Hand-over note after the visit to a group of diagnostic laboratories

They run immunoassays in microplates and want a bench incubator shaker with one drawer for each of three plates. Today they open a common lid, and all the plates cool when one is changed. We expect to sell 300 a year.

**Plates and assay**
- Plates to ANSI/SLAS 1 and 2: 127.76 x 85.48 x 14.35 mm, with 3 mm free above for sealing film. Each is lifted straight up out of its open drawer.
- Changing one plate must not cool the other two. Shaking may pause meanwhile.
- Every well moves on a circle 2 mm across, within 0.2 mm, at 500 to 1,000 rpm.
- Temperature 30 to 60 C, held within 1 C, in rooms of 18 to 25 C. From 20 to 60 C in 15 minutes.
- The film must not mist.
- After any single fault, nothing heated may pass 90 C.

**Handling**
- A drawer opens with one hand at 25 N or less, and stays shut while shaking. People yank: allow 40 N on a handle, also at the end of its travel.
- Temperature, speed and time are set on the front, and the user sees which plate is done.
- Spills happen. The outside is wiped daily with 70% ethanol.

**Place and supply**
- It stands under a shelf beside other instruments: at most 430 wide, 360 deep without the plug, and 250 mm high.
- One person carries it: 15 kg at most.
- It must not walk on a smooth bench, nor tip with all three drawers open.
- They stock external 24 V supplies of 220 W with a two-pin GX20 plug. No mains inside.

**Money**
- Works cost about 1,400 euros, with at most 15,000 euros of tooling in all.

**Design reasoning**

**1. What 20 turns a second does to a plate**

I rate the drive for 400 to 1,200 rpm, so that the customer's range does not end at its stops. At 1,200 rpm and 1 mm radius the acceleration is 0.001 x 125.7² = 15.8 m/s², or 1.6 g. A drawer with its plate weighs about 0.44 kg, so shaking pulls it with 7 N. All that orbits weighs 3.9 kg and pulls with 62 N. These two forces settle the latches, the balance and the feet.

**2. Three closed chambers, stacked, and all shaken together**

- One warm-air chamber behind three fronts is simpler. But each open drawer leaves a hole of 114 x 23 mm into air that all the plates share. Each plate therefore gets a closed chamber.
- Shaking only the trays inside a still oven would cut the moving mass. Each tray would then need a crank link that lets go when its drawer opens. I shake the whole rack and accept the mass.
- Side by side, three chambers of 117 mm with 3.5 mm walls are 365 mm wide. That leaves no room for a console beside them within 430 mm, and asks for a very large extrusion. Stacked at a pitch of 36 mm they are 110.5 mm high, and the profile is 180 mm from corner to corner.

**3. Heat on both sides of every film**

The rack is one aluminium 6063 extrusion, 219 mm long. Foil heaters of 90 W on its two side walls warm floors and ceilings through the same metal, so each film faces a warm deck. Boxes folded from sheet would need no die, but would put joints in the heat's path. At 300 a year, 66 m of profile justifies the die.

Two foils and a 15 W motor, with the electronics, take 197 W of the 220 W. Rack and trays are about 2.2 kg of aluminium: 2.2 x 900 x 40 / 180 = 440 s to 60 C before losses. A bimetal cut-out on the rack opens at 80 C and interrupts both foils. Foam 6 mm thick covers bottom, top and sides.

A foil that came loose from the rack would pass 90 C, since its own fuse opens only at 115 C. So an aluminium plate 2.5 mm thick is screwed over the foam on each side, on 4 mm spacers. The side foam is soft silicone, and presses the foil to its wall. The plate bows by about 1 mm between its screws, which leaves the middle half of the foam's 2 mm squeeze. The foil has no tracks in its last 10 mm, where the leads pass out through foam and plate.

**4. The same circle for every well**

One crank with rubber posts would let the far plates swing on another path. Three cranks of 1 mm throw keep the rack from turning. The third stands off the line of the other two, so the set has no dead centre.

The stainless 303 shafts run in pairs of 608 bearings in the base. Their pins carry a 10 mm aluminium plate through 626 bearings. Only the driven pin's bearing is pressed in. The idlers' seats are 0.3 mm wide of their rings, with O-rings between, to take up heat and pitch errors. The motor drives through a 20:40 toothed belt.

**5. Keeping 62 N off the bench**

Three steel half-discs, 29.6 mm in radius and 10 mm thick, sit opposite the throw. Each gives 1.3 kg mm, together 3.9, equal to 3.9 kg at 1 mm. Without plates about 3 N is left over.

The weights lie lower than the rack's centre, so a rocking couple of about 4.4 N m remains. On feet 320 x 184 mm apart it changes a foot's load by some 14 N, against an average of 32 N.

The lower bearing housing is a 20 mm steel plate, which serves as about 3 kg of ballast. Twice that thickness would break the 15 kg limit.

**6. Drawers that hold at 7 N and open at 19 N**

Ball slides would stand for hours on the same balls while shaken, which dents their tracks. The trays slide in PTFE guides instead, pinned at the front and free to grow to the rear.

Two bought spring plungers press each tray sideways with 15 N. Their pins bear on 30 degree notch flanks and draw the drawer against its gasket. With a friction of 0.2 at the pins and 0.05 in the guides, the peak to open is 2 x 10.2 x tan 41.3° + 1.2 = 19 N.

Travel is 172 mm. The plate's rear edge is then 2.6 mm in front of the handles above, so it lifts out past them. There a spring catch meets the surround. A magnet in each tray and a Hall sensor outside the chamber keep the motor off while a drawer is open.

**7. A wiped face on a small tooling budget**

An injection mould for a bezel 388 mm wide would take most or all of the 15,000 euros. I cast it in polyurethane and paint it. The tooling money goes mainly to the rack's die, the bezel's casting mould and a small gasket mould. Sheet parts, plates and trays need no dedicated dies.

The keys lie under a closed polyester foil. Drawer faces and handles are stainless 316. The fronts orbit with the rack, so the bezel's window clears them by at least 7.6 mm all round the orbit.

**Making**
- Chassis, cover, braces, motor bracket: laser-cut and folded, with pressed-in nuts in the chassis.
- Base and carrier: laser-cut, then all seats bored in one set-up, so that the shafts stand parallel.
- Rack: extruded, sawn, milled, tapped, anodised.
- Trays, nylon fronts, phenolic surround: milled. Guides: sawn and milled.
- Shafts: turned, with the throw cut off centre.
- Counterweights: laser-cut plate, bored to 10 mm.
- Foil clamps: laser-cut aluminium sheet.
- Handles: bent rod. Springs and catches: formed strip.
- Knob: printed nylon. Foam and foil: die cut.

**Bought**
- Motor with built-in drive, belt, pulleys, bearings, O-rings.
- Plungers, foil heaters, thermistors, cut-out.
- Display, encoder, switches, GX20 socket, feet, fasteners.

**Order of assembly**
1. Press nuts into the chassis; fit feet and braces.
2. Build bearings, shafts, driven pulley and counterweights into the base; screw it to the floor.
3. Fit motor and belt, tension the belt, lower the carrier onto the pins.
4. Fit guides, rear wall, heaters, sensors, foam and foil clamps to the rack; screw it to the carrier on nylon spacers, then fit the surround.
5. Slide in the drawers. Run each plunger in to the tray and back it off a turn and a half.
6. Fit main board, socket and harnesses, then the bezel with its panel, and last the cover.

**Check against the brief**
- Plate and film: met; 4.9 mm free under the mouth's upper edge, where 3 are asked.
- Other plates stay warm, no mist, 30 to 60 C within 1 C: to be tested. Plates follow the rack some minutes late.
- Circle of 2 mm within 0.2: not yet met. The throw gives 2.0 mm, but the idlers can float 0.15 mm each way, and the far wells show it most: 0.15 x 102 / 138 = 0.11 mm each way about the driven pin, or 2.22 mm across. That would miss, so the idlers' seats must first be made closer to their rings.
- 500 to 1,000 rpm: the gearing allows 1,500; running under load to be tested.
- 15 minutes to 60 C: to be tested; 7.3 worked without losses, for rack and trays alone. The plates' delay has to be worked out and added.
- 90 C after a fault: to be tested with a foil's glue left out. A clamped foil then gives its wall 90 W / 134 cm² = 0.67 W/cm². Across 0.05 mm of air that adds 0.67 x 0.005 / 0.00028 = 12 C, so even with the wall at 70 C the foil stays at 82. With the heating stuck on: to be tested; overshoot above the cut-out's 80 C is unknown. The top deck, where it sits, trails the heated walls. That lag and the cut-out's tolerance have to be worked out; if they use up the 10 C left, it must open lower.
- Opening at 25 N: 19 N worked. Staying shut: a drawer starts to move at 2 x 7.5 x tan 41.3° = 13 N, against 7 N from shaking. Both to be tested, since they rest on assumed friction and on the plungers' setting.
- 40 N yank: to be tested. The handle sees about 50 MPa. The catch is the weak spot, so its strip is 0.8 mm thick. At 0.5 mm its fingers would be pushed up against the deck above, at about 1,000 MPa in the strip. Hard 301 strip yields at about that, and the drawer could then fall out with its samples. At 0.8 mm the fingers rise by less than 2 mm and stay clear of the deck. The moment of 40 x 18 = 720 N mm makes about 310 MPa at the strip's root and at most 430 across its screw holes. The price is a stiffer catch: pressing it for cleaning takes about 33 N, where 0.5 mm would take 7.
- Setting and done signals: met by display, knob, keys and a lamp for each drawer.
- Ethanol and spills: to be tested, above all on the painted bezel.
- Size: met; 388 wide of 430, about 321 deep of 360 over the socket, 223 high of 250.
- Mass: met, 13.2 kg of 15.
- Walking: to be tested; the rocking couple comes from the low counterweights and stays open. The load on the lightest foot has to be worked out against the 14 N; if it is too small, the feet must stand further apart, or ballast be added within the 1.8 kg left.
- Tipping: met. Three loaded drawers pull with 1.33 x 9.81 x 0.112 = 1.5 N m about the feet's front edge; the base alone holds 3.0 x 9.81 x 0.088 = 2.6. The rack adds 1.4 x 9.81 x 0.1 = 1.4, more than the bezel in front takes away.
- Supply: met, 24 V and 197 W of 220, with no mains inside.
- Works cost and tooling: not costed. The cast bezel, the laser-cut parts and the single extrusion serve it. Parts and tools must be priced against 1,400 and 15,000 euros before release.

design.py (build123d, millimetres) builds the pieces and their assembly, and ends with product, the parts list, where each made piece names the folder of its shop programs. Its other words: bodies: what moves as one, the first standing still; joins: how the copies of a body hold; joints: a tree, each at 0 in the pose drawn; after: joints that move first; holds_by: the pair that keeps a setting, or hand, or load; loose: taken away before the rest moves; stops: copies that meet at the end of a range; loops: pins that close a linkage; couples: gears, screws, belts and cables; followers: pushed along until they touch; springs: their two ends; order: each copy with the way it comes from, and how far; show: about six seconds of the product at work; along: threaded on before the wire is fixed; bends: pressed aside as the other moves; in_place: wound, tied or threaded where it sits; limbs: a latch, tab or flap that bends as part of its piece; yearly: how many are made in a year; spec: the ratings, loads, sizes and flows of such a product; harnesses: wires and cables with their ends, holds and runs, cut to length. Part 1 of 3:

FILE: design.py
import math

from build123d import *


# Case
WIDTH, HEIGHT, REAR_Y = 388, 223, 266
BEZEL_Z, BEZEL_Y, BEZEL_WALL, BEZEL_R = 12, 24, 3, 2.5  # lower edge, rear edge, wall, edge radius
APRON, SMILE_R, SMILE_X, SMILE_Z = 3, 500, -5, 32  # the apron lies back under a curved crease
SLOPE, BROW_Y, CHIN_Z = 12, -5, 36  # the console
FLANK_X, FLANK_LEAN, FLANK_R = 75, 8, 12
WINDOW_W, WINDOW_H, WINDOW_Y = 146, 125, 20
SCOOP_W, SCOOP_TOP, SCOOP_R, SCOOP_LIP = 175, 219, 8, (55, 46.5, 46)  # lip: its height at the left, the middle and the right
BEZEL_SCREWS = [(x, z) for x in (-180, 180) for z in (45, 200)] + [(56, 125), (56, 200)]
COVER_W, COVER_T, COVER_TOP, COVER_Z, COVER_Y = 380, 1.2, 219, 16, 20
SIDE_SCREWS, SIDE_SCREW_Z = (106, 178, 250), 22
COVER_LIP, COVER_PLAY, REAR_TOP, LIP_SCREWS, LIP_SCREW_Z = 50, 0.5, 186, (-155, 155), 177  # the screws draw the tall sides across the play
FOOT_H, SHEET, BEND_R, FLANGE_H = 12, 1.5, 1.5, 18
FEET, FOOT_D = [(x, y) for x in (-160, 160) for y in (56, 240)], 40  # low and broad, so that the case rocks faster than it is shaken
FLOOR_Z = FOOT_H + SHEET
CHASSIS_X, CHASSIS_Y, CHASSIS_TOP = COVER_W / 2 - COVER_T - COVER_PLAY, REAR_Y - COVER_T - COVER_PLAY, COVER_TOP - COVER_T - 1
BRACE_X, BRACE_W, BRACE_Y, BRACE_Z, BRACE_TAB, BRACE_END = 166, 16, 112, 205, 12, 7  # y and z of its screws; its tabs before and behind them
SOCKET_AT, SOCKET_D, SOCKET_PITCH, SOCKET_CUPS = (140, 95), 20, 11, -13.5  # GX20, at x, z
BEZEL_INSERT, PANEL_INSERT = (5.6, 4, 8), (4.6, 3, 5)  # outside, thread, length
BEZEL_HOLE, PANEL_HOLE = ((d + 0.2, length + 2) for d, _, length in (BEZEL_INSERT, PANEL_INSERT))  # with room for the epoxy

# Control panel; places are measured from its middle, across and up the slope
PANEL_X, PANEL_DOWN, PANEL_DEPTH, PANEL_W, PANEL_H = 133.5, 94, 7, 92, 162
FOIL_T, PANE_T, KEY_HOLE, HUB_D, KNOB_SEAL = 0.125, 1, 16, 11, 1  # the foil spans a hole at each key; a greased O-ring lies between it and the knob
RECESS_W, RECESS_H = 98, 183
SCREEN_AT, SCREEN_W, SCREEN_H = (0, 37), 40, 74
KNOB_AT, KNOB_D, KNOB_H, GRIP_D, GRIP_Z = (0, -35), 35, 7.5, 40, 2.2
KNOB_FLAT, KNOB_SCREW_Z, KNOB_SCREW_L, KNOB_INSERT = 1.5, 4.3, 12, (3.5, 2.5, 4)  # a set screw, in a heat-set insert under the grip ring, bears on the shaft's flat
KEYS = [(-31, -67), (-31, KNOB_AT[1]), (31, KNOB_AT[1]), (26, -67)]  # power, left, right and start: flat keys, printed on the foil
BARS, BAR_W, BAR_H, LAMP_AT = [(-34, 11 + 5.2 * k) for k in range(3)], 8, 2.5, (-37, -58.5)
KEY_TRAVEL, SWITCH_H, SCREEN_Z = 0.25, 16, -PANE_T - BEZEL_WALL - 0.3  # the switches touch the foil
PCB, PANEL_BOARD_Z, PANEL_BOARD_W, PANEL_BOARD_H, PANEL_PLUG_AT = 1.6, -SWITCH_H, 80, 160, (0, -18)
PANEL_SCREWS = [(-33, 70), (33, 70), (-33, -12), (33, -12), (-14, -62), (8, -72)]
SCREEN_PINS = [(SCREEN_AT[0] + 2.54 * (k - 3.5), SCREEN_AT[1] - 38.5) for k in range(8)]
SWITCH_PINS = [(x, y) for x in (-3.25, 3.25) for y in (-2.25, 2.25)]
ENCODER_PINS, ENCODER_LUG, ENCODER_H = [(x, -7.5) for x in (-2.5, 0, 2.5)], 5.6, 6.5

# Rack and drawers; x is measured from the rack's middle
RACK_X, RACK_Z, PITCH, TRAVEL = -48, 134, 36, 172
LEVELS = [RACK_Z + k * PITCH for k in (-1, 0, 1)]
FACE_W, FACE_H, FACE_T, FRONT_W, FRONT_H, FRONT_T, FRONT_R, FRONT_BEVEL = 121, 29, 1, 128, 35, 10, 4, 1.5
HANDLE_D, HANDLE_SPAN, HANDLE_UP, HANDLE_LEG, HANDLE_R, HANDLE_TURN = 6, 103, 7, 3, 8, 60
HANDLE_BOW = (HANDLE_SPAN / 2 - HANDLE_R * (1 - math.cos(math.radians(HANDLE_TURN)))) / math.cos(math.radians(HANDLE_TURN))
SURROUND_Y, SURROUND_W, SURROUND_H, SURROUND_T, MOUTH_W, MOUTH_H = 23, 156, 135, 6, 114, 23.2
GASKET_W, GASKET_H, GASKET_R, GASKET_BAND, GASKET_SUNK = 115, 24, 4, 4, 3  # the inner wall, width and depth of its groove
GASKET_FOOT, GASKET_LIP, GASKET_LEAN, GASKET_T = 1, 1.25, 2.4, 3.3  # its lip is bent back by 0.3 with about 1 N
RACK_Y, RACK_W, RACK_L, RACK_WALL, DECK_T, DECK_DOWN = SURROUND_Y + SURROUND_T, 124, 219, 3.5, 2.5, 11
DECKS = [LEVELS[0] - DECK_DOWN + k * PITCH for k in range(4)]  # their upper faces
RACK_LOW, RACK_H, RACK_END, CELL_X = DECKS[0] - DECK_T, 3 * PITCH + DECK_T, RACK_Y + RACK_L, RACK_W / 2 - RACK_WALL
MID_Y, MID_Z = RACK_Y + RACK_L / 2, RACK_LOW + RACK_H / 2
END_X, END_Z, BOSS_W, RIB_H, REAR_WALL_T = 58.5, 29, 7, 3, 1.5  # end screws, in bosses under each ceiling; a rib for the cut-out's screws
MOUNT_W, MOUNT_T, MOUNTS = 160, 4, [(x, y) for x in (-74, 74) for y in (75, 190)]  # the rack's two flanges
GUIDE_W, GUIDE_H, GUIDE_L, GUIDE_PLAY, GUIDE_LIP = 6.5, 12, RACK_L - 3, 0.2, 2  # pinned at the front, it grows to the rear
GROOVE_Z, GROOVE_H, GROOVE_DEEP, FLARE_L, FLARE_DOWN, FLARE_UP = 5, 7, 4.4, 3, 1, 2
GUIDE_X, GUIDE_Y, GUIDE_HOLE, GUIDE_SLOT = CELL_X - GUIDE_W, RACK_Y + 0.5 + GUIDE_L / 2, 5.3, 9
END_DEPTH, PROBE_DEPTH, TRAY_DEPTH, HANDLE_DEPTH, MAGNET, MAGNET_HOLE = 12, 4, 8, 5.5, 4, (4.1, 4)  # depths of threads
TRAY_W, TRAY_L, TRAY_T, TRAY_LIFT, TRAY_SCREW_X = 112, 224, 8, 0.3, 48.5
TAIL_IN, TAIL_L, TAIL_BEVEL, RAMP = 2.5, 6, 1.5, 30  # lead-ins at the tail; the angle of its bevels and of the notches' flanks
TONGUE_Z, BELLY_X, TRAY_DOWN = GROOVE_Z - GROOVE_H / 2 - TRAY_LIFT, GUIDE_X - 1, DECK_DOWN - TRAY_LIFT
TRAY_X = TRAY_W / 2 - GUIDE_X - GROOVE_DEEP  # two plungers press it into the left guide with 15 N, twice what shaking pulls
TRAY_WINDOW_AT, TRAY_WINDOW = (0, 180), (90, 52, 6)  # it saves moving mass
NOTCH_DEEP, NOTCH_R, NOTCH_LEAD, MARK_DEEP = 1.4, 2, 1, 1.2  # the pins ride on the notches' rear flanks, and draw the drawer shut
NOTCHES = [17, 17 + TRAVEL + NOTCH_LEAD]  # the second also holds the open drawer, on the front pin alone
PLUNGER_YS = [SURROUND_Y + y + NOTCH_LEAD for y in NOTCHES]
NOSE_R, NOSE_STROKE, NOSE_GAP = 1.2, 2.3, 1.2  # the plungers' pins, and the gap from their bodies to the tray
NOSE_BACK, PLUNGER_DEEP = 1.75, 13  # the seats of a plunger's spring, behind the body's mouth: the free pin's collar and the bore's floor
COIL_WIRE, COIL_D, COIL_FREE, COIL_RATE = 0.55, 2.9, 12.1, 5.7  # that spring: 5 N with the pin out, 18 N with it in
STRIP_T, CATCH_T, STRIP_R = 0.5, 0.8, 2  # spring strip of plate spring and of catch, which must hold a yank of 40 N
CATCH_W, CATCH_ROOT, CATCH_RISE, CATCH_TAB, CATCH_HOLES = 22, TRAY_L - 13, 27, (10, 20), [(x, TRAY_L - 7.5) for x in (-5, 5)]  # the tab's width and reach
CATCH_Y, LINTEL = TRAVEL + SURROUND_T, MOUTH_H / 2 + TRAY_DOWN - TRAY_T  # the mouth's upper rear edge, seen from the open tray's top
PLATE_W, PLATE_L, PLATE_H, PLATE_R = 85.48, 127.76, 14.35, 3.18  # ANSI/SLAS 1 and 2
NEST_W, NEST_L, NEST_Y, NEST_FLOOR, NEST_RELIEF, LEAD_IN = 86.2, 128.4, 5, 3, 5, 0.8  # nest for an ANSI/SLAS plate
PLATE_AT = (0, NEST_Y + PLATE_L / 2, NEST_FLOOR)
LEAF_H, LEAF_TIP, LEAF_FREE, LEAF_FOOT, LEAF_BITE, LEAF_ROOM, LEAF_FLOOR = 4.5, 4, 12, 16, 1, 4, 1.2
LEAF_LEAN, LEAF_FLARE, LEAF_TAB, LEAF_LEG, LEAF_HOLES = 8, 25, 6, 9, [(-LEAF_FREE - x, 7.5) for x in (4, 12)]
LEAF = Pos(LEAF_TIP, NEST_Y + PLATE_L - LEAF_BITE, TRAY_T) * Rot(Z=-LEAF_LEAN) * Pos(X=-LEAF_TIP)
FOAM_T, REAR_FOAM_T, SPACER_H, WASHER_T, CUTOUT_AT = 6, 4, 8, 0.8, (0, 170)
HEATER_Y, HEATER_L, HEATER_H, HEATER_OHMS, PROBE_AT = 124, 150, 96, 24**2 / 90, (205, DECKS[1] + END_Z)  # on each side wall; the probe at y, z
CLAMP_T, CLAMP_L, CLAMP_H, SIDE_FOAM_T = 2.5, 166, 102, 4  # the side foam, soft silicone 6 thick, is drawn as the clamps press it
CLAMP_SCREWS = [(HEATER_Y + s * 78.5, z + END_Z) for s in (-1, 1) for z in (DECKS[0], DECKS[2])]  # at y, z, in the bosses
LEADS_AT, LEADS_ROOM = (PROBE_AT[0] - 5, (PROBE_AT[1] + MID_Z) / 2 + 2), (22, 20, 6)  # for the leads of heater and probe
RACK_BOARD_LEFT, RACK_BOARD_RIGHT, RACK_BOARD_GAP = -88, 100, 6
RACK_SOCKETS = [(88, 112), (88, 176), (-78, 146), (78, 146)]  # for the main board, the cut-out and the two heaters
RACK_BOARD_Y, RACK_BOARD_SCREWS = RACK_END + REAR_WALL_T + RACK_BOARD_GAP, [(x, z + END_Z) for x in (-END_X, END_X) for z in DECKS[:3]]

# Orbital drive. Screws into metal, here and in rack and drawers, are set in threadlocker
THROW, PINS = 1, [(45, 75), (-45, 75), (0, 205)]  # the crank pins; the first is driven
SHAFTS = [(x, y + THROW) for x, y in PINS]
BASE_T, BASE_SCREWS = 20, [(x * s, y) for x, y in ((58, 58), (20, 220)) for s in (-1, 1)]
MAIN_BEARING, PIN_BEARING, KEEPER_X = (8, 22, 7), (6, 19, 6), 14.2  # 608, 626; from a seat's middle to the screws that keep its ring
MAIN_SEAT, PIN_SEAT = MAIN_BEARING[1] - 0.01, PIN_BEARING[1] - 0.02  # press fits, between a shoulder and keeper screws
IDLER_SEAT, RING_CORD, RING_GROOVE, RING_WIDE = PIN_BEARING[1] + 0.3, 1.5, 21.4, 2  # the two idle pin bearings float in O-rings, which take up heat and pitch errors
MAIN_THROUGH, PIN_THROUGH, KEEPER_DEPTH, JOURNAL_DEPTH, PIN_DEPTH = 18, 16, 9.5, 8.5, 6.5  # holes behind the seats; depths of threads
CARRIER_T, CARRIER_TOP = 10, DECKS[0] - DECK_T - SPACER_H
BASE_TOP, CARRIER_Z = FLOOR_Z + BASE_T, CARRIER_TOP - CARRIER_T
SHAFT_D, SHAFT_FLAT, SHAFT_H, COLLAR_D, COLLAR_H, NIP = 10, 4.5, CARRIER_Z - BASE_TOP, 7.8, 1, 0.2
JOURNAL_END, SHAFT_TOP, PIN_END, SHAFT_PLAY, SHAFT_BEVEL = NIP - 2 * MAIN_BEARING[2], SHAFT_H - COLLAR_H, SHAFT_H + PIN_BEARING[2] - NIP, 0.02, 0.4
PIN_D = PIN_BEARING[0] - 0.01  # g6, so that the carrier lifts off for a new belt
FLAT_FROM, FLAT_TO = 2, SHAFT_TOP - 3
PULLEY_Z, PULLEY_H, TEETH, MOTOR_TEETH, BELT_TEETH = BASE_TOP + 1.5, 16, 40, 20, 100  # GT2, 2 mm pitch
WEIGHT_R, WEIGHT_HUB, WEIGHT_T, WEIGHT_Z = 29.6, 10.5, 10, PULLEY_Z + PULLEY_H  # the three balance the 3.9 kg that orbit with three plates
BELT_RUN = 2 * BELT_TEETH - TEETH - MOTOR_TEETH
CENTRES = (BELT_RUN + math.sqrt(BELT_RUN**2 - 8 * ((TEETH - MOTOR_TEETH) / math.pi) ** 2)) / 4
MOTOR_AT = (RACK_X + SHAFTS[0][0] + CENTRES, SHAFTS[0][1], PULLEY_Z + 24)
MOTOR_HOLES = [(x, y) for x in (-15.5, 15.5) for y in (-15.5, 15.5)]  # NEMA 17
BRACKET_W, BRACKET_SPAN, BRACKET_FOOT, BRACKET_H = 48, 54, 45, MOTOR_AT[2] - FLOOR_Z
BRACKET_SCREWS = [(x, y) for x in (-14, 14) for y in (-38, 38)]

# Main board, cable clips and the pins of the cables
MAIN_AT, MAIN_W, MAIN_L, STANDOFF_H, RACK_PLUG_AT = (133, 185), 90, 120, 10, (-34, 28)
MAIN_SCREWS = [(x, y) for x in (-40, 40) for y in (-55, 0, 55)]
RACK_CLIP, FLOOR_CLIP, CLIP_ARM, CLIP_T, TIE_BRIDGE = (88, 170), (48, 170), 12, 1.2, (135, 85)
RACK_PINS = ["HEAT1", "HEAT1", "HEAT2", "HEAT2", "NTC1", "NTC2", "GND", "+5V", *["+24V"] * 4, "GND", "SHUT1", "SHUT2", "SHUT3"]
PANEL_PINS = ["+5V", "GND", "SCK", "MOSI", "CS", "A0", "RST", "ENC_A", "ENC_B", "KEY1", "KEY2", "KEY3", "KEY4", "LED1", "LED2", "LED3", "STANDBY", "DARK"]
MOTOR_PINS = ["VMOTOR", "GND", "SPEED", "TACHO"]

THREADS = {3: 0.5, 4: 0.7, 5: 0.8}
M3_CLEAR, M3_SINK = 3.4, 6.9
UP = (Align.CENTER, Align.CENTER, Align.MIN)
DOWN = (Align.CENTER, Align.CENTER, Align.MAX)
CUT = Mode.SUBTRACT
CONSOLE = Pos(PANEL_X, BROW_Y, HEIGHT) * Rot(X=90 - SLOPE) * Pos(Y=-PANEL_DOWN)
PANEL = CONSOLE * Pos(Z=-PANEL_DEPTH)


def facing(at, way):
    return Plane(at, z_dir=way).location


def turned(*points):
    """A solid of revolution about z, from (radius, z) points."""
    with BuildPart() as part:
        with BuildSketch(Plane.XZ):
            Polygon(*points, align=None)
        revolve(axis=Axis.Z)
    return part.part


def drilled(d, depth):
    return turned((0, 0), (0, -depth - 0.3 * d), (d / 2, -depth), (d / 2, 0))


def tapped(d, depth):
    """A blind thread, drilled two pitches deeper."""
    return drilled(d - THREADS[d], depth + 2 * THREADS[d]) + turned((0, 0), (0, -depth), (d / 2, -depth), (d / 2, 0))


def mirrored(*points):
    """The corners of an outline, from those of its right half."""
    return [*points, *[(-x, y) for x, y in reversed(points)]]


def folded(points, t, r):
    """The section of a sheet of thickness t that is bent through the points of its middle line."""
    points = [Vector(p) for p in points]
    ways = [(b - a).normalized() for a, b in zip(points, points[1:])]
    turns = list(zip(ways[:1] + ways, ways + ways[-1:]))
    mitres = [(a + b).cross(Vector(0, 0, t / 2)) / (1 + a.dot(b)) for a, b in turns]
    with BuildSketch() as section:
        Polygon(*[p + m for p, m in zip(points, mitres)], *[p - m for p, m in zip(points, mitres)][::-1], align=None)
        for p, m, (a, b) in list(zip(points, mitres, turns))[1:-1]:
            outward = m if a.cross(b).Z > 0 else -m
            fillet(section.vertices().sort_by_distance(p + outward)[0], r + t)
            fillet(section.vertices().sort_by_distance(p - outward)[0], r)
    return section.sketch


# ---- Case

def bezel_body(front, inset=0):
    """The bezel's block, with the console rising out of a flat front."""
    back, foot_x = BEZEL_Y + 2 * inset, FLANK_X - front * math.tan(math.radians(FLANK_LEAN))
    chin_y = BROW_Y - (HEIGHT - CHIN_Z) * math.tan(math.radians(SLOPE))
    with BuildPart() as body:
        with BuildSketch(Plane.YZ):
            Polygon((back, BEZEL_Z), (back, HEIGHT), (BROW_Y, HEIGHT), (chin_y, CHIN_Z), (APRON, BEZEL_Z), align=None)
            if inset:
                offset(amount=-inset, kind=Kind.INTERSECTION)
        extrude(amount=WIDTH, both=True)
        with BuildSketch() as plan:
            Polygon((-WIDTH / 2, back), (-WIDTH / 2, front), (foot_x, front), (FLANK_X + 60 * math.tan(math.radians(FLANK_LEAN)), -60), (WIDTH / 2, -60), (WIDTH / 2, back), align=None)
            fillet(plan.vertices().sort_by_distance((foot_x, front, 0))[0], FLANK_R)
            if inset:
                offset(amount=-inset, kind=Kind.INTERSECTION)
        extrude(amount=HEIGHT + 1, mode=Mode.INTERSECT)
    return body.part


def scoop(grow=0):
    """The funnel from the bezel's front to the drawer window."""
    with BuildPart() as funnel:
        with BuildSketch(Plane.XZ) as mouth:
            with BuildLine():
                half, (left, middle, right) = SCOOP_W / 2 + grow, (z - grow for z in SCOOP_LIP)
                ThreePointArc((RACK_X - half, left), (RACK_X, middle), (RACK_X + half, right))
                Polyline((RACK_X + half, right), (RACK_X + half, SCOOP_TOP + grow / 2), (RACK_X - half, SCOOP_TOP + grow / 2), (RACK_X - half, left))
            make_face()
            fillet(mouth.vertices(), SCOOP_R)
        with BuildSketch(Plane.XZ.offset(-WINDOW_Y)):
            with Locations((RACK_X, RACK_Z)):
                RectangleRounded(WINDOW_W + 2 * grow, WINDOW_H + 2 * grow, 1 + grow)
        loft(ruled=True)
    return funnel.part


def make_bezel(holes=True):
    with BuildPart() as outside:
        add(bezel_body(0))
        with Locations(facing((SMILE_X, 0, SMILE_Z + SMILE_R), (0, 1, 0))):
            add(turned((0, -60), (SMILE_R - APRON - 60, -60), (SMILE_R, APRON), (SMILE_R, 60), (0, 60)), mode=Mode.INTERSECT)
        add(bezel_body(APRON))
        faces = outside.faces().filter_by(Axis.X) + outside.faces().filter_by(Plane(CONSOLE)) + outside.faces().group_by(Axis.Z)[-1]
        fillet([e for e in faces.edges() if e.center().Y < BEZEL_Y - 1 and e.center().Z > BEZEL_Z + 1], BEZEL_R)
    with BuildPart() as backing:
        add(scoop(BEZEL_WALL + 1))
        with BuildSketch(Plane(CONSOLE)):
            Rectangle(RECESS_W + 2 * BEZEL_WALL, RECESS_H + 2 * BEZEL_WALL)
        with BuildSketch(Plane(PANEL).offset(-PANE_T - BEZEL_WALL)):
            Rectangle(PANEL_W + 2 * BEZEL_WALL, PANEL_H + 2 * BEZEL_WALL)
        loft()
        with BuildSketch(Plane(PANEL).offset(PANEL_BOARD_Z)):  # posts for the panel board
            with Locations(*PANEL_SCREWS):
                Circle(5)
        extrude(amount=-PANEL_BOARD_Z - PANE_T - 1, dir=(0, -1, 0))
        with BuildSketch(Plane.XZ.offset(-BEZEL_Y)):  # bosses for the chassis
            with Locations(*BEZEL_SCREWS):
                Circle(5.5)
        with BuildSketch(Plane.XZ.offset(2 - COVER_Y)):  # webs from them to the side walls
            with Locations(*[(x * 1.05, z) for x, z in BEZEL_SCREWS[:4]]):
                Rectangle(12, 4)
        extrude(amount=70)
    with BuildPart() as bezel:
        add(outside.part - (bezel_body(APRON, BEZEL_WALL) - backing.part))
        add(scoop(), mode=CUT)
        with BuildSketch(Plane(CONSOLE)):
            Rectangle(RECESS_W, RECESS_H)
        with BuildSketch(Plane(PANEL).offset(-PANE_T)):
            Rectangle(PANEL_W + 1, PANEL_H + 1)
        loft(mode=CUT)
        with BuildSketch(Plane(PANEL).offset(0.1 - PANE_T)):
            with Locations(SCREEN_AT):
                Rectangle(SCREEN_W + 1, SCREEN_H + 1)
            with Locations(BARS[1]):
                Rectangle(BAR_W + 2, 16)
            with Locations(*KEYS):
                Circle(3.2)
            with Locations(KNOB_AT):
                Circle(7.5)
            with Locations(LAMP_AT):
                Circle(2.6)
        extrude(amount=BEZEL_WALL + 0.3, dir=(0, 1, 0), mode=CUT)
        if holes:
            with Locations(*[facing((x, BEZEL_Y, z), (0, 1, 0)) for x, z in BEZEL_SCREWS]):
                add(drilled(*BEZEL_HOLE), mode=CUT)
            with Locations(*[PANEL * facing((*p, PANEL_BOARD_Z), (0, 0, -1)) for p in PANEL_SCREWS]):
                add(drilled(*PANEL_HOLE), mode=CUT)
    return bezel.part


def make_cover():
    x, top = (COVER_W - COVER_T) / 2, COVER_TOP - COVER_T / 2
    flat_x, end_y = COVER_W / 2 - COVER_T - BEND_R, REAR_Y - COVER_T - BEND_R
    with BuildPart() as cover:
        with BuildSketch(Plane.XZ.offset(-COVER_Y)):
            add(folded([(-x, COVER_Z), (-x, top), (x, top), (x, COVER_Z)], COVER_T, BEND_R))
        extrude(amount=COVER_Y - end_y)
        with BuildSketch(Plane.YZ):  # rear lip
            add(folded([(end_y - 5, top), (REAR_Y - COVER_T / 2, top), (REAR_Y - COVER_T / 2, COVER_TOP - COVER_LIP)], COVER_T, BEND_R))
        extrude(amount=flat_x - 2, both=True)
        with Locations(*COVER_SCREWS):
            Hole(2.5, 5)
    return cover.part


def make_chassis():  # floor, front wall, rear wall and two low flanges
    flat_x, z, x = CHASSIS_X - SHEET - BEND_R, FOOT_H + SHEET / 2, CHASSIS_X - SHEET / 2
    front, rear = BEZEL_Y + SHEET / 2, CHASSIS_Y - SHEET / 2
    with BuildPart() as chassis:
        with BuildSketch(Plane.YZ):
            add(folded([(front, CHASSIS_TOP), (front, z), (rear, z), (rear, REAR_TOP)], SHEET, BEND_R))
        extrude(amount=flat_x, both=True)
        with BuildSketch(Plane.XZ.offset(-BEZEL_Y - 6)):
            add(folded([(-x, FOOT_H + FLANGE_H), (-x, z), (x, z), (x, FOOT_H + FLANGE_H)], SHEET, BEND_R))
        extrude(amount=BEZEL_Y + 12 - CHASSIS_Y)
        with BuildSketch(Plane.XZ.offset(-front)):
            with Locations((RACK_X, RACK_Z)):
                RectangleRounded(SURROUND_W + 10, SURROUND_H + 10, 4)
            with Locations((PANEL_X, 110)):
                RectangleRounded(70, 110, 10)
            with Locations(*BEZEL_SCREWS):
                Circle(2.25)
        with BuildSketch(Plane.XZ.offset(-rear)):
            with Locations((120, 50), (120, 142)), GridLocations(10, 0, 9, 1):
                SlotOverall(36, 4, rotation=90)
            with Locations(SOCKET_AT):
                Circle(SOCKET_D / 2 + 0.1)
        extrude(amount=SHEET, both=True, mode=CUT)
        with BuildSketch():
            with Locations(TIE_BRIDGE), GridLocations(7, 0, 2, 1):
                SlotOverall(8, 3, rotation=90)
        extrude(amount=FLOOR_Z, mode=CUT)
        for places, d in ((WALL_NUTS + FRONT_NUTS + FLOOR_NUTS, 5.4), (FOOT_NUTS, 6.4), (STANDOFFS, 4.2), (BASE_BOLTS, 5.5)):
            with Locations(*places):
                Hole(d / 2, 2)
    return chassis.part


def make_brace():  # it stays the top of the front wall to the floor
    y, z = BEZEL_Y + 1.5 * SHEET, FLOOR_Z + SHEET / 2
    with BuildPart() as brace:
        with BuildSketch(Plane.YZ):
            add(folded([(y, BRACE_Z + BRACE_END), (y, BRACE_Z - BRACE_TAB), (BRACE_Y - BRACE_TAB, z), (BRACE_Y + BRACE_END, z)], SHEET, BEND_R))
        extrude(amount=BRACE_W / 2, both=True)
        with Locations(facing((0, y, BRACE_Z), (0, 1, 0)), Pos(0, BRACE_Y, z)):
            Hole(2.5, SHEET)
    return brace.part


# ---- Control panel

def make_foil():
    """It is closed over the keys. Its openings lie on the clear pane, to which it is bonded all round them."""
    with BuildPart() as foil:
        with BuildSketch():
            RectangleRounded(PANEL_W, PANEL_H, 1)
            with Locations(SCREEN_AT):
                Rectangle(SCREEN_W, SCREEN_H, mode=CUT)
            with Locations(*BARS):
                Rectangle(BAR_W, BAR_H, mode=CUT)
            with Locations(KNOB_AT):
                Circle(HUB_D / 2 + 0.2, mode=CUT)
            with Locations(LAMP_AT):
                Circle(1.1, mode=CUT)
        extrude(amount=FOIL_T)
    return foil.part


def make_pane():
    """The window of display and lamps. The foil closes its holes at the keys."""
    with BuildPart() as pane:
        with BuildSketch():
            RectangleRounded(PANEL_W, PANEL_H, 1)
            with Locations(*KEYS):
                Circle(KEY_HOLE / 2, mode=CUT)
            with Locations(KNOB_AT):
                Circle(HUB_D / 2 + 0.5, mode=CUT)
        extrude(amount=-PANE_T)
    return pane.part


def make_knob():
    low = FOIL_T + KNOB_SEAL
    with BuildPart() as knob:
        add(turned((0, -1.5), (HUB_D / 2, -1.5), (HUB_D / 2, low), (KNOB_D / 2 + 1.5, low), (KNOB_D / 2 + 1.5, GRIP_Z), (KNOB_D / 2, GRIP_Z), (KNOB_D / 2, KNOB_H), (0, KNOB_H)))
        fillet(knob.edges().group_by(Axis.Z)[-1], 1)
        with Locations(Rot(Z=25) * Pos(10.5, 0, KNOB_H + 8.5)):  # finger dimple
            Sphere(10, mode=CUT)
        with BuildSketch(Plane.XY.offset(PANEL_BOARD_Z + ENCODER_H + 15)):  # 6 mm D-shaft
            Circle(3.15)
            with Locations((0, KNOB_FLAT + 0.15)):
                Rectangle(6, 3, align=(Align.CENTER, Align.MIN), mode=CUT)
        extrude(amount=-8, mode=CUT)
        with Locations(KNOB_SCREW):
            Cylinder(KNOB_INSERT[0] / 2, KNOB_SCREW_L, align=DOWN, mode=CUT)
            Cylinder(KNOB_INSERT[0] / 2 + 0.25, KNOB_D, align=UP, mode=CUT)
    return knob.part


def make_grip_ring():
    """It is stretched by 3 % onto the knob."""
    return tube(GRIP_D, KNOB_D - 1, 4)


def make_panel_board():
    with BuildPart() as board:
        with BuildSketch():
            RectangleRounded(PANEL_BOARD_W, PANEL_BOARD_H, 3)
            with Locations(*PANEL_SCREWS):
                Circle(1.6, mode=CUT)
            for places, pins in ((KEYS, SWITCH_PINS), ([KNOB_AT], ENCODER_PINS), ([*BARS, LAMP_AT], [(-1.27, 0), (1.27, 0)]), ([(0, 0)], SCREEN_PINS)):
                with Locations(*places), Locations(*pins):
                    Circle(0.5, mode=CUT)
            with Locations(KNOB_AT), Locations((-ENCODER_LUG, 0), (ENCODER_LUG, 0)):
                SlotOverall(2.8, 1.5, rotation=90, mode=CUT)
        extrude(amount=PCB)
    return board.part


# ---- Drawers

def make_face_plate():
    with BuildPart() as face:
        with BuildSketch():
            RectangleRounded(FACE_W, FACE_H, 2.5)
            with Locations(*HANDLE_HOLES):
                Circle(1.6, mode=CUT)
        extrude(amount=FACE_T)
    return face.part


def make_handle():
    with BuildPart() as handle:
        with BuildLine(Plane.XZ) as path:
            run = Line((-HANDLE_SPAN / 2, 0), (-HANDLE_SPAN / 2, HANDLE_LEG))
            for radius, turn in ((HANDLE_R, HANDLE_TURN), (HANDLE_BOW, 180 - 2 * HANDLE_TURN), (HANDLE_R, HANDLE_TURN)):
                run = JernArc(run @ 1, run % 1, radius, -turn)
            Line(run @ 1, Vector(HANDLE_SPAN / 2, 0, 0))
        with BuildSketch():
            with Locations((-HANDLE_SPAN / 2, 0)):
                Circle(HANDLE_D / 2)
        sweep(path=path.line)
        with Locations(*[facing((x, 0, 0), (0, 0, -1)) for x, _ in HANDLE_HOLES]):
            add(tapped(3, HANDLE_DEPTH), mode=CUT)
    return handle.part


def gasket_line(out):
    """Width, height and radius of the line that runs so far outside the groove's inner wall."""
    return GASKET_W + 2 * out, GASKET_H + 2 * out, GASKET_R + out


def make_drawer_front():
    with BuildPart() as front:
        with BuildSketch():
            RectangleRounded(FRONT_W, FRONT_H, FRONT_R)
        extrude(amount=FRONT_T)
        chamfer(front.edges().group_by(Axis.Z)[-1], FRONT_BEVEL)
        with BuildSketch():
            RectangleRounded(*gasket_line(GASKET_BAND))
            RectangleRounded(*gasket_line(0), mode=CUT)
        extrude(amount=GASKET_SUNK, mode=CUT)
        with Locations((0, 0, FRONT_T)):
            with Locations(*HANDLE_HOLES):
                Hole(M3_CLEAR / 2)
            with Locations(*TRAY_HOLES):
                CounterSinkHole(M3_CLEAR / 2, M3_SINK / 2, counter_sink_angle=90)
    return front.part


def gasket_side(out):
    """All within one side of the gasket: an upright foot, and a lip that leans outward."""
    with BuildPart() as side:
        for lean, z in ((0, 0), (0, GASKET_FOOT), (GASKET_LEAN, GASKET_T)):
            with BuildSketch(Plane.XY.offset(z)):
                RectangleRounded(*gasket_line(out + lean))
        loft(ruled=True)
    return side.part


def make_gasket():  # 40 Shore A
    return gasket_side(GASKET_LIP) - gasket_side(0)


def tray_outline(notches=NOTCHES):
    """Its right edge has the notches, and its rear corners are ramps."""
    x, half = TRAY_W / 2, NOTCH_DEEP / math.tan(math.radians(RAMP))
    with BuildSketch() as outline:
        vees = [p for y in notches for p in ((x, y - half), (x - NOTCH_DEEP, y), (x, y + half))]
        Polygon((-x, 0), (x, 0), *vees, *mirrored((x, TRAY_L - TAIL_L), (x - TAIL_IN, TRAY_L)), align=None)
        fillet([v for v in outline.vertices() if abs(v.X - x + NOTCH_DEEP) < 0.01], NOTCH_R)
    return outline.sketch


def leaf_slot():
    with BuildSketch() as slot:
        with Locations(Pos(Z=-TRAY_T) * LEAF * Pos((LEAF_TIP - LEAF_FREE - LEAF_FOOT) / 2, LEAF_ROOM)):
            RectangleRounded(LEAF_TIP + LEAF_FREE + LEAF_FOOT + 7, 11, 3, align=(Align.CENTER, Align.MAX))
    return slot.sketch


def make_tray():
    with BuildPart() as tray:
        with BuildSketch():
            add(tray_outline())
            with Locations(TRAY_WINDOW_AT):
                RectangleRounded(*TRAY_WINDOW, mode=CUT)
        extrude(amount=TRAY_T)
        with BuildSketch(Plane.YZ):  # the tail is bevelled above and below
            for z, up in ((0, TAIL_BEVEL), (TRAY_T, -TAIL_BEVEL)):
                Polygon((TRAY_L - TAIL_BEVEL / math.tan(math.radians(RAMP)), z), (TRAY_L, z), (TRAY_L, z + up), align=None)
        extrude(amount=TRAY_W, both=True, mode=CUT)
        with Locations((-BELLY_X - 5, 0), (BELLY_X + 5, 0)):  # the tongues ride in the guides
            Box(10, 2 * TRAY_L, TONGUE_Z, align=UP, mode=CUT)
        extrude(Pos(Z=LEAF_FLOOR) * leaf_slot(), TRAY_T, mode=CUT)  # blind, so that the nest holds a spill
        with BuildSketch(Plane.XY.offset(NEST_FLOOR)):
            with Locations(NEST_AT):
                Rectangle(NEST_W, NEST_L)
                RectangleRounded(*FINGER_ROOM)
                with GridLocations(NEST_W, NEST_L, 2, 2):
                    Circle(NEST_RELIEF / 2)
        extrude(amount=TRAY_T, mode=CUT)
        with BuildSketch(Plane.XY.offset(TRAY_T - LEAD_IN)):
            with Locations(NEST_AT):
                Rectangle(NEST_W, NEST_L)
        extrude(amount=LEAD_IN, taper=-45, mode=CUT)
        with Locations(*STRIP_SCREWS):
            Hole(1.5, TRAY_T)
        with Locations(*[facing((x, 0, TRAY_T / 2), (0, -1, 0)) for x, _ in TRAY_HOLES]):
            add(tapped(3, TRAY_DEPTH), mode=CUT)
        with Locations(facing((0, TRAY_L, TRAY_T / 2), (0, 1, 0))):  # for the magnet, south pole toward the Hall sensor
            add(drilled(*MAGNET_HOLE), mode=CUT)
        with Locations((*A1_MARK, TRAY_T)):
            add(turned((0, 0), (0, -MARK_DEEP), (MARK_DEEP, 0)), mode=CUT)
    return tray.part


def make_plate_spring():  # a blade that presses the plate's rear end with 4.5 N, with a flared tab as lead-in
    middle, flare = STRIP_T / 2, math.radians(LEAF_FLARE)
    knee = -STRIP_R + (STRIP_R + middle) * math.tan(flare / 2)
    reach = knee + STRIP_R + LEAF_TAB
    with BuildPart() as spring:
        with Locations((LEAF_TIP, 0, -STRIP_R)):
            Box(LEAF_TIP + LEAF_FREE + LEAF_FOOT, STRIP_T, LEAF_H, align=(Align.MAX, Align.MIN, Align.MAX))
        with BuildSketch(Plane.YZ.offset(-LEAF_FREE)):
            add(folded([(middle, -STRIP_R - 1), (middle, middle), (STRIP_T + STRIP_R + LEAF_LEG, middle)], STRIP_T, STRIP_R))
        extrude(amount=-LEAF_FOOT)
        with BuildSketch(Plane.YZ):
            add(folded([(middle, -STRIP_R - 1), (middle, knee), (middle + reach * math.sin(flare), knee + reach * math.cos(flare))], STRIP_T, STRIP_R))
        extrude(amount=LEAF_TIP, both=True)
        with Locations(*LEAF_HOLES):
            Hole(1.6, 2)
    return spring.part


def make_drawer_catch():  # its two fingers meet the surround above the mouth; pressing its tab down frees the tray for cleaning
    middle, rise, (tab_w, tab_l) = CATCH_T / 2, math.radians(CATCH_RISE), CATCH_TAB
    tip, knee = CATCH_Y + middle * math.sin(rise), CATCH_ROOT - (LINTEL - 1.5) / math.tan(rise)

    def ramp(y):
        return [(TRAY_L - 3, middle), (CATCH_ROOT, middle), (y, middle + (CATCH_ROOT - y) * math.tan(rise))]

    with BuildPart() as catch:
        with BuildSketch(Plane.YZ):
            add(folded(ramp(tip), CATCH_T, STRIP_R))
        extrude(amount=CATCH_W / 2, both=True)
        Box(tab_w + 2, 2 * (knee + 2), 2 * PITCH, mode=CUT)
        with BuildSketch(Plane.YZ):
            add(folded([*ramp(knee), (CATCH_Y - tab_l, LINTEL - 3)], CATCH_T, STRIP_R))
        extrude(amount=tab_w / 2, both=True)
        with Locations(*CATCH_HOLES):
            Hole(1.6, 2)
    return catch.part


# ---- Heated rack

def surround_outline():
    with BuildSketch() as outline:
        RectangleRounded(SURROUND_W, SURROUND_H, 3)
        with GridLocations(0, PITCH, 1, 3):
            RectangleRounded(MOUTH_W, MOUTH_H, 2.2, mode=CUT)
    return outline.sketch


def make_surround():
    with BuildPart() as surround:
        extrude(surround_outline(), -SURROUND_T)
        with Locations(*SURROUND_HOLES):
            CounterSinkHole(M3_CLEAR / 2, M3_SINK / 2, counter_sink_angle=90)
    return surround.part


def rack_section():
    """Three closed chambers, with a hooked ledge over each guide."""
    x, ledge, hook, boss, ceiling = RACK_W / 2, GUIDE_H + GUIDE_PLAY, GUIDE_X - GUIDE_PLAY, END_Z - BOSS_W / 2, PITCH - DECK_T
    with BuildSketch() as section:
        with Locations((0, RACK_LOW)):
            Polygon(*mirrored((MOUNT_W / 2, 0), (MOUNT_W / 2, MOUNT_T), (x, MOUNT_T), (x, RACK_H)), align=None)
        with Locations(*[(0, z) for z in DECKS[:3]]):
            Polygon(*mirrored((CELL_X, 0), (CELL_X, ledge), (hook, ledge), (hook, ledge - GUIDE_LIP), (hook - GUIDE_LIP, ledge - GUIDE_LIP), (hook - GUIDE_LIP, ledge + DECK_T),
                              (CELL_X, ledge + DECK_T), (CELL_X, boss), (x - BOSS_W, boss), (x - BOSS_W, ceiling)), align=None, mode=CUT)
        with Locations((CUTOUT_AT[0], DECKS[3] - DECK_T - RIB_H / 2)):
            Rectangle(BOSS_W, RIB_H)
        fillet(section.vertices(), 0.5)
    return section.sketch


def make_rack():
    """One extrusion, heated from outside through both side walls: floors, ceilings and walls are equally warm, and grow alike."""
    with BuildPart() as rack:
        with BuildSketch(Plane.XZ.offset(-RACK_END)):
            add(rack_section())
        extrude(amount=RACK_L)
        with Locations(*END_HOLES):
            add(tapped(3, END_DEPTH), mode=CUT)
        with Locations(*PROBES, *CLAMP_HOLES):
            add(tapped(3, PROBE_DEPTH), mode=CUT)
        with Locations(*GUIDE_PINS, *PLUNGER_HOLES):
            Hole(2.5, RACK_WALL)
        with Locations(*[(*p, DECKS[3]) for p in CUTOUT_HOLES]):
            Hole(1.5, DECK_T + RIB_H)
        with Locations(*[(*p, RACK_LOW) for p in MOUNTS]):
            Hole(2.25, MOUNT_T)
    return rack.part


def make_rear_wall():
    """It is bonded to the rack's end with a bead of sealant round each chamber."""
    with BuildPart() as wall:
        with BuildSketch():
            with Locations((0, MID_Z)):
                RectangleRounded(RACK_W + 2, RACK_H, 1)
            with Locations(*RACK_BOARD_SCREWS):
                Circle(M3_CLEAR / 2, mode=CUT)
        extrude(amount=REAR_WALL_T)
    return wall.part


def groove_corners(past=0):
    """Along and up the guide; both ends are flared, and run on past it by so many flares."""
    low, high, knee, end = GROOVE_Z - GROOVE_H / 2, GROOVE_Z + GROOVE_H / 2, GUIDE_L / 2 - FLARE_L, GUIDE_L / 2 + past * FLARE_L
    return mirrored((knee, low), (end, low - (1 + past) * FLARE_DOWN), (end, high + (1 + past) * FLARE_UP), (knee, high))


def make_guide():
    """It serves on either side. The front plunger or a set screw pins it; the rear plunger stands in the slot."""
    with BuildPart() as guide:
        Box(GUIDE_W, GUIDE_L, GUIDE_H, align=(Align.MIN, Align.CENTER, Align.MIN))
        fillet(guide.edges().filter_by(Axis.Y), 0.5)
        with BuildSketch(Plane.YZ):
            Polygon(*groove_corners(), align=None)
        extrude(amount=GROOVE_DEEP, mode=CUT)
        with BuildSketch(Plane.YZ):
            with Locations(*[(s * (GUIDE_Y - PLUNGER_YS[0]), GROOVE_Z) for s in (-1, 1)]):
                Circle(GUIDE_HOLE / 2)
            with Locations((PLUNGER_YS[1] - GUIDE_Y, GROOVE_Z)):
                SlotOverall(GUIDE_SLOT, GUIDE_HOLE)
        extrude(amount=GUIDE_W, mode=CUT)
    return guide.part


def make_deck_insulation(top=False):
    with BuildPart() as foam:
        with BuildSketch():
            with Locations((0, MID_Y)):
                RectangleRounded(RACK_W + 2 * FOAM_T, RACK_L - 1, 2)
            if top:
                with Locations(CUTOUT_AT):
                    RectangleRounded(20, 36, 4, mode=CUT)
        extrude(amount=FOAM_T)
    return foam.part


def make_top_insulation():
    return make_deck_insulation(top=True)


def make_side_insulation():
    with BuildPart() as foam:
        with BuildSketch():
            with Locations((MID_Y, MID_Z + MOUNT_T / 2)):
                RectangleRounded(RACK_L - 1, RACK_H - MOUNT_T, 2)
            with Locations(*[(y, z + GROOVE_Z) for y in PLUNGER_YS for z in DECKS[1:3]]):
                Circle(3.5, mode=CUT)
            with Locations(*[(y, DECKS[0] + GROOVE_Z) for y in PLUNGER_YS]):
                Rectangle(8, 8, mode=CUT)
            with Locations(LEADS_AT):
                RectangleRounded(*LEADS_ROOM, mode=CUT)
            with Locations(*CLAMP_SCREWS):
                Circle(3.5, mode=CUT)
        extrude(amount=SIDE_FOAM_T)
    return foam.part


def make_foil_clamp():
    """Through the side foam it presses the whole heated face of a foil to the rack's wall."""
    with BuildPart() as clamp:
        with BuildSketch():
            with Locations((HEATER_Y, MID_Z + MOUNT_T / 2)):
                RectangleRounded(CLAMP_L, CLAMP_H, 2)
            with Locations(*[(PLUNGER_YS[0], z + GROOVE_Z) for z in DECKS[:3]]):
                Circle(4, mode=CUT)
            with Locations(LEADS_AT):
                RectangleRounded(*LEADS_ROOM, mode=CUT)
            with Locations(*CLAMP_SCREWS):
                Circle(M3_CLEAR / 2, mode=CUT)
        extrude(amount=CLAMP_T)
    return clamp.part


def make_rear_insulation():
    with BuildPart() as foam:
        with BuildSketch():
            with Locations((0, MID_Z)):
                RectangleRounded(2 * END_X - 8, RACK_H, 2)
        extrude(amount=REAR_FOAM_T)
    return foam.part


def make_rack_board():
    """It stands behind the rear wall and its foam. Its ears carry the sockets."""
    with BuildPart() as board:
        with BuildSketch():
            with Locations(((RACK_BOARD_LEFT + RACK_BOARD_RIGHT) / 2, MID_Z)):
                RectangleRounded(RACK_BOARD_RIGHT - RACK_BOARD_LEFT, RACK_H, 3)
            with Locations(*RACK_BOARD_SCREWS):
                Circle(1.6, mode=CUT)
        extrude(amount=PCB)
    return board.part


# ---- Orbital drive

def keepers(places):
    return [(x + s * KEEPER_X, y) for x, y in places for s in (-1, 1)]


def base_outline():
    with BuildSketch() as outline:
        Polygon((-70, 48), (70, 48), (70, 110), (30, 230), (-30, 230), (-70, 110), align=None)
        fillet(outline.vertices(), 12)
    return outline.sketch


def make_base():
    """Ballast and lower bearing housing in one."""
    with BuildPart() as base:
        extrude(base_outline(), -BASE_T)
        with Locations(*SHAFTS):
            CounterBoreHole(MAIN_THROUGH / 2, MAIN_SEAT / 2, 2 * MAIN_BEARING[2])
        with Locations(*keepers(SHAFTS)):
            add(tapped(4, KEEPER_DEPTH), mode=CUT)
        with Locations(*BASE_SCREWS):
            Hole(2.5)
    return base.part


def carrier_outline():
    side, x, y = MOUNT_W / 2, RACK_CLIP[0] + CLIP_ARM + 8, RACK_CLIP[1]
    with BuildSketch() as outline:
        Polygon((-side, 58), (side, 58), (side, y - 10), (x, y - 10), (x, y + 10), (side, y + 10), *mirrored((side, 205), (25, 222)), align=None)
        with Locations((0, 139)):
            Rectangle(128, 92, mode=CUT)
        fillet(outline.vertices(), 6)
    return outline.sketch


def make_carrier():
    with BuildPart() as carrier:
        extrude(carrier_outline(), CARRIER_T)
        for p, seat in zip(PINS, (PIN_SEAT, IDLER_SEAT, IDLER_SEAT)):
            with Locations(facing((*p, 0), (0, 0, -1))):
                CounterBoreHole(PIN_THROUGH / 2, seat / 2, PIN_BEARING[2])
        with Locations(*[(*p, PIN_BEARING[2] / 2) for p in PINS[1:]]):
            Cylinder(RING_GROOVE / 2, RING_WIDE, mode=CUT)
        with Locations(*CARRIER_THREADS):
            Hole(2)
    return carrier.part


def make_eccentric():
    journal, body, pin, bevel = MAIN_BEARING[0] / 2, (SHAFT_D - SHAFT_PLAY) / 2, PIN_D / 2, SHAFT_BEVEL
    with BuildPart() as shaft:
        add(turned((0, JOURNAL_END), (journal - bevel, JOURNAL_END), (journal, JOURNAL_END + bevel), (journal, 0), (body, 0), (body, SHAFT_TOP), (0, SHAFT_TOP)))
        with Locations((0, -THROW)):
            add(turned((0, SHAFT_TOP), (COLLAR_D / 2, SHAFT_TOP), (COLLAR_D / 2, SHAFT_H), (pin, SHAFT_H), (pin, PIN_END - bevel), (pin - bevel, PIN_END), (0, PIN_END)))
        with Locations((0, -SHAFT_FLAT, FLAT_FROM)):  # one flat sets pulley and counterweight to the throw
            Box(SHAFT_D, 2, FLAT_TO - FLAT_FROM, align=(Align.CENTER, Align.MAX, Align.MIN), mode=CUT)
        with Locations(facing((0, 0, JOURNAL_END), (0, 0, -1))):
            add(tapped(4, JOURNAL_DEPTH), mode=CUT)
        with Locations((0, -THROW, PIN_END)):
            add(tapped(3, PIN_DEPTH), mode=CUT)
    return shaft.part


def weight_outline():
    with BuildSketch() as outline:
        Circle(WEIGHT_R)
        split(bisect_by=Plane.XZ, keep=Keep.BOTTOM)
        Circle(WEIGHT_HUB)
        fillet([v for v in outline.vertices() if abs(v.Y) < 0.01], 2)
    return outline.sketch


def make_counterweight():
    with BuildPart() as weight:
        extrude(weight_outline(), WEIGHT_T)
        Hole(SHAFT_D / 2)
        with Locations(facing((0, -WEIGHT_HUB, WEIGHT_T / 2), (0, -1, 0))):
            Hole(2, WEIGHT_HUB)
    return weight.part


def make_motor_bracket():
    y, low, high = (BRACKET_SPAN + SHEET) / 2, SHEET / 2, BRACKET_H - SHEET / 2
    with BuildPart() as bracket:
        with BuildSketch(Plane.YZ):
            add(folded([(-BRACKET_FOOT, low), (-y, low), (-y, high), (y, high), (y, low), (BRACKET_FOOT, low)], SHEET, BEND_R))
        extrude(amount=BRACKET_W / 2, both=True)
        with BuildSketch():
            Circle(11.15)
            with Locations(*MOTOR_HOLES):
                Circle(1.7)
            with Locations(*BRACKET_SCREWS):  # slots, to tension the belt
                SlotOverall(9, 4.5)
        extrude(amount=BRACKET_H, mode=CUT)
    return bracket.part


def make_main_board():
    with BuildPart() as board:
        with BuildSketch():
            RectangleRounded(MAIN_W, MAIN_L, 3)
            with Locations(*MAIN_SCREWS):
                Circle(1.6, mode=CUT)
            with Locations(RACK_PLUG_AT), Locations((-5.82, -8.35), (-5.82, 8.35)):  # pegs of a Micro-Fit 2x8 socket
                Circle(1.5, mode=CUT)
        extrude(amount=PCB)
    return board.part


# ---- Bought parts

def tube(outer, inner, height, z=0):
    return turned((inner / 2, z), (outer / 2, z), (outer / 2, z + height), (inner / 2, z + height))


def screw(d, length, sunk=False):
    """ISO 7380 button head, or ISO 10642 if sunk."""
    head = [(d / 2, -0.62 * d), (1.12 * d, 0), (0, 0)] if sunk else [(d / 2, 0), (0.95 * d, 0), (0.95 * d, 0.1 * d), (0.75 * d, 0.35 * d), (0.4 * d, 0.55 * d), (0, 0.55 * d)]
    with BuildPart() as part:
        add(turned((0, -length), (0.4 * d, -length), (d / 2, 0.1 * d - length), *head))
        with BuildSketch(Plane.XY.offset(head[-1][1])):
            RegularPolygon(0.32 * d, 6, major_radius=False)
        extrude(amount=-0.33 * d, mode=CUT)
    return part.part


def set_screw(d, length):
    return turned((0, 0), (0, -length), (0.4 * d, -length), (d / 2, 0.12 * d - length), (d / 2, 0))


def nut(flats, d, height, z=0):
    with BuildPart() as part:
        with BuildSketch(Plane.XY.offset(z)):
            RegularPolygon(flats / 2, 6, major_radius=False)
            Circle(d / 2, mode=CUT)
        extrude(amount=height)
    return part.part


def clinch_nut(d, shank, body, height):
    return tube(body, d, height) + tube(shank, d, 0.9, -0.9)


def stud(flats, height, length, depth=0):
    """A hexagon on an M3 stud, with an M3 thread of that depth in its top."""
    undercut = 1.5 * THREADS[3]
    with BuildPart() as part:
        Cylinder(0.59 * flats, height, align=UP)
        chamfer(part.edges().filter_by(GeomType.CIRCLE), 0.08 * flats)
        with BuildSketch():
            RegularPolygon(flats / 2, 6, major_radius=False, rotation=30)
        extrude(amount=height, mode=Mode.INTERSECT)
        Cylinder(1.5 - 0.65 * THREADS[3], undercut, align=DOWN)
        with Locations((0, 0, -undercut)):
            Cylinder(1.5, length - undercut, align=DOWN)
        chamfer(part.edges().group_by(Axis.Z)[0], 0.3)
        if depth:
            with Locations((0, 0, height)):
                Hole(1.5, depth)
    return part.part


def make_foot():
    return turned((2.65, 0), (2.65, -4.2), (5.5, -4.2), (5.5, -FOOT_H), (FOOT_D / 2 - 3, -FOOT_H), (FOOT_D / 2 - 2, 1 - FOOT_H), (FOOT_D / 2, 0))


def make_clip():
    with BuildPart() as clip:
        with BuildSketch(Plane.XZ):
            with Locations((0, 4 + CLIP_T)):
                Circle(4 + CLIP_T)
            Rectangle(CLIP_ARM + 5, 2 * CLIP_T, align=(Align.MIN, Align.MIN))
            with Locations((0, 4 + CLIP_T)):
                Circle(4, mode=CUT)
        extrude(amount=5, both=True)
        with Locations((CLIP_ARM, 0)):
            Hole(2.2)
    return clip.part


def pulley(teeth, bore, hub, thread):
    r = teeth / math.pi - 0.25
    with BuildPart() as part:
        add(turned((0, 0), (hub / 2, 0), (hub / 2, 7), (r + 1.9, 7), (r + 1.9, 8), (r, 8), (r, 15), (r + 1.9, 15), (r + 1.9, PULLEY_H), (0, PULLEY_H)))
        with Locations((0, 0, 11.5)), PolarLocations(r - 0.15, teeth):
            Cylinder(0.6, 7, mode=CUT)
        Hole(bore / 2)
        with Locations(facing((0, -hub / 2, 3.5), (0, -1, 0))):
            Hole(thread / 2, hub / 2)
    return part.part

def make_belt():
    big, small = TEETH / math.pi, MOTOR_TEETH / math.pi
    lean = math.asin((big - small) / CENTRES)
    with BuildPart() as belt:
        with BuildSketch():
            for out, mode in ((0.4, Mode.ADD), (-0.25, CUT)):
                with BuildLine():
                    a, b = Vector(math.sin(lean), math.cos(lean)) * (big + out), Vector(math.sin(lean), math.cos(lean)) * (small + out) + (CENTRES, 0)
                    ThreePointArc(a, (-big - out, 0), (a.X, -a.Y))
                    ThreePointArc(b, (CENTRES + small + out, 0), (b.X, -b.Y))
                    Line(a, b)
                    Line((a.X, -a.Y), (b.X, -b.Y))
                make_face(mode=mode)
        extrude(amount=3, both=True)
    return belt.part


def make_motor():
    with BuildPart() as motor:
        Box(42, 42, 46, align=UP)
        chamfer(motor.edges().filter_by(Axis.Z), 4)
        Cylinder(11, 2, align=DOWN)
        Hole(2.55, 20)
        with Locations(*MOTOR_HOLES):
            Hole(1.5, 6)
        with Locations((0, 22, 39)):  # outlet of the leads
            Box(12, 4, 5)
    return motor.part


def make_motor_shaft():
    with BuildPart() as shaft:
        add(turned((0, -24), (2.5, -24), (2.5, 19), (0, 19)))
        with Locations((0, -2, -9)):
            Box(5, 1, 15, align=(Align.CENTER, Align.MAX, Align.MAX), mode=CUT)
    return shaft.part


def make_plunger():
    with BuildPart() as body:
        add(turned((0, -18), (2, -18), (2.5, -17.5), (2.5, -0.5), (2, 0), (NOSE_R + 0.05, 0), (NOSE_R + 0.05, -0.75), (1.6, -0.75), (1.6, -PLUNGER_DEEP), (0, -PLUNGER_DEEP)))
        with Locations((0, 0, -18)):
            Box(6, 0.8, 1.8, mode=CUT)
    return body.part


def make_plunger_pin():
    with BuildPart() as pin:
        add(turned((0, -NOSE_BACK), (1.55, -NOSE_BACK), (1.55, -0.75), (NOSE_R, -0.75), (NOSE_R, NOSE_STROKE - NOSE_R), (0, NOSE_STROKE - NOSE_R)))
        with Locations((0, 0, NOSE_STROKE - NOSE_R)):
            Sphere(NOSE_R)
    return pin.part


def make_plunger_spring():
    return tube(COIL_D, COIL_D - 2 * COIL_WIRE, COIL_FITTED)


def make_heater():
    """A foil, with a patch at its rear end over the thermal fuse and the joints of its leads."""
    with BuildPart() as heater:
        Box(HEATER_L, HEATER_H, 0.3, align=UP)
        with Locations((HEATER_L / 2 - 4, 0)):
            Box(8, 8, 2.5, align=UP)
    return heater.part


def make_cutout():
    with BuildPart() as body:
        add(turned((0, 0), (8.5, 0), (8.5, 4.5), (7.5, 4.5), (7.5, 11), (0, 11)))
        with BuildSketch():
            SlotOverall(32, 9, rotation=90)
            with Locations((0, -12), (0, 12)):
                Circle(1.7, mode=CUT)
        extrude(amount=0.8)
        with Locations((9, -4.5, 11), (9, 4.5, 11)):
            Box(14, 6.3, 0.8, align=UP)
    return body.part


def make_socket():
    with BuildPart() as body:
        add(tube(SOCKET_D, 17, 13) + Cylinder(SOCKET_D / 2, 8.5, align=DOWN) + Cylinder(12, 2.5, align=DOWN))
        with Locations((0, 0, SOCKET_CUPS)), GridLocations(SOCKET_PITCH, 0, 2, 1):
            Cylinder(1.25, 24.5, align=UP)
    return body.part
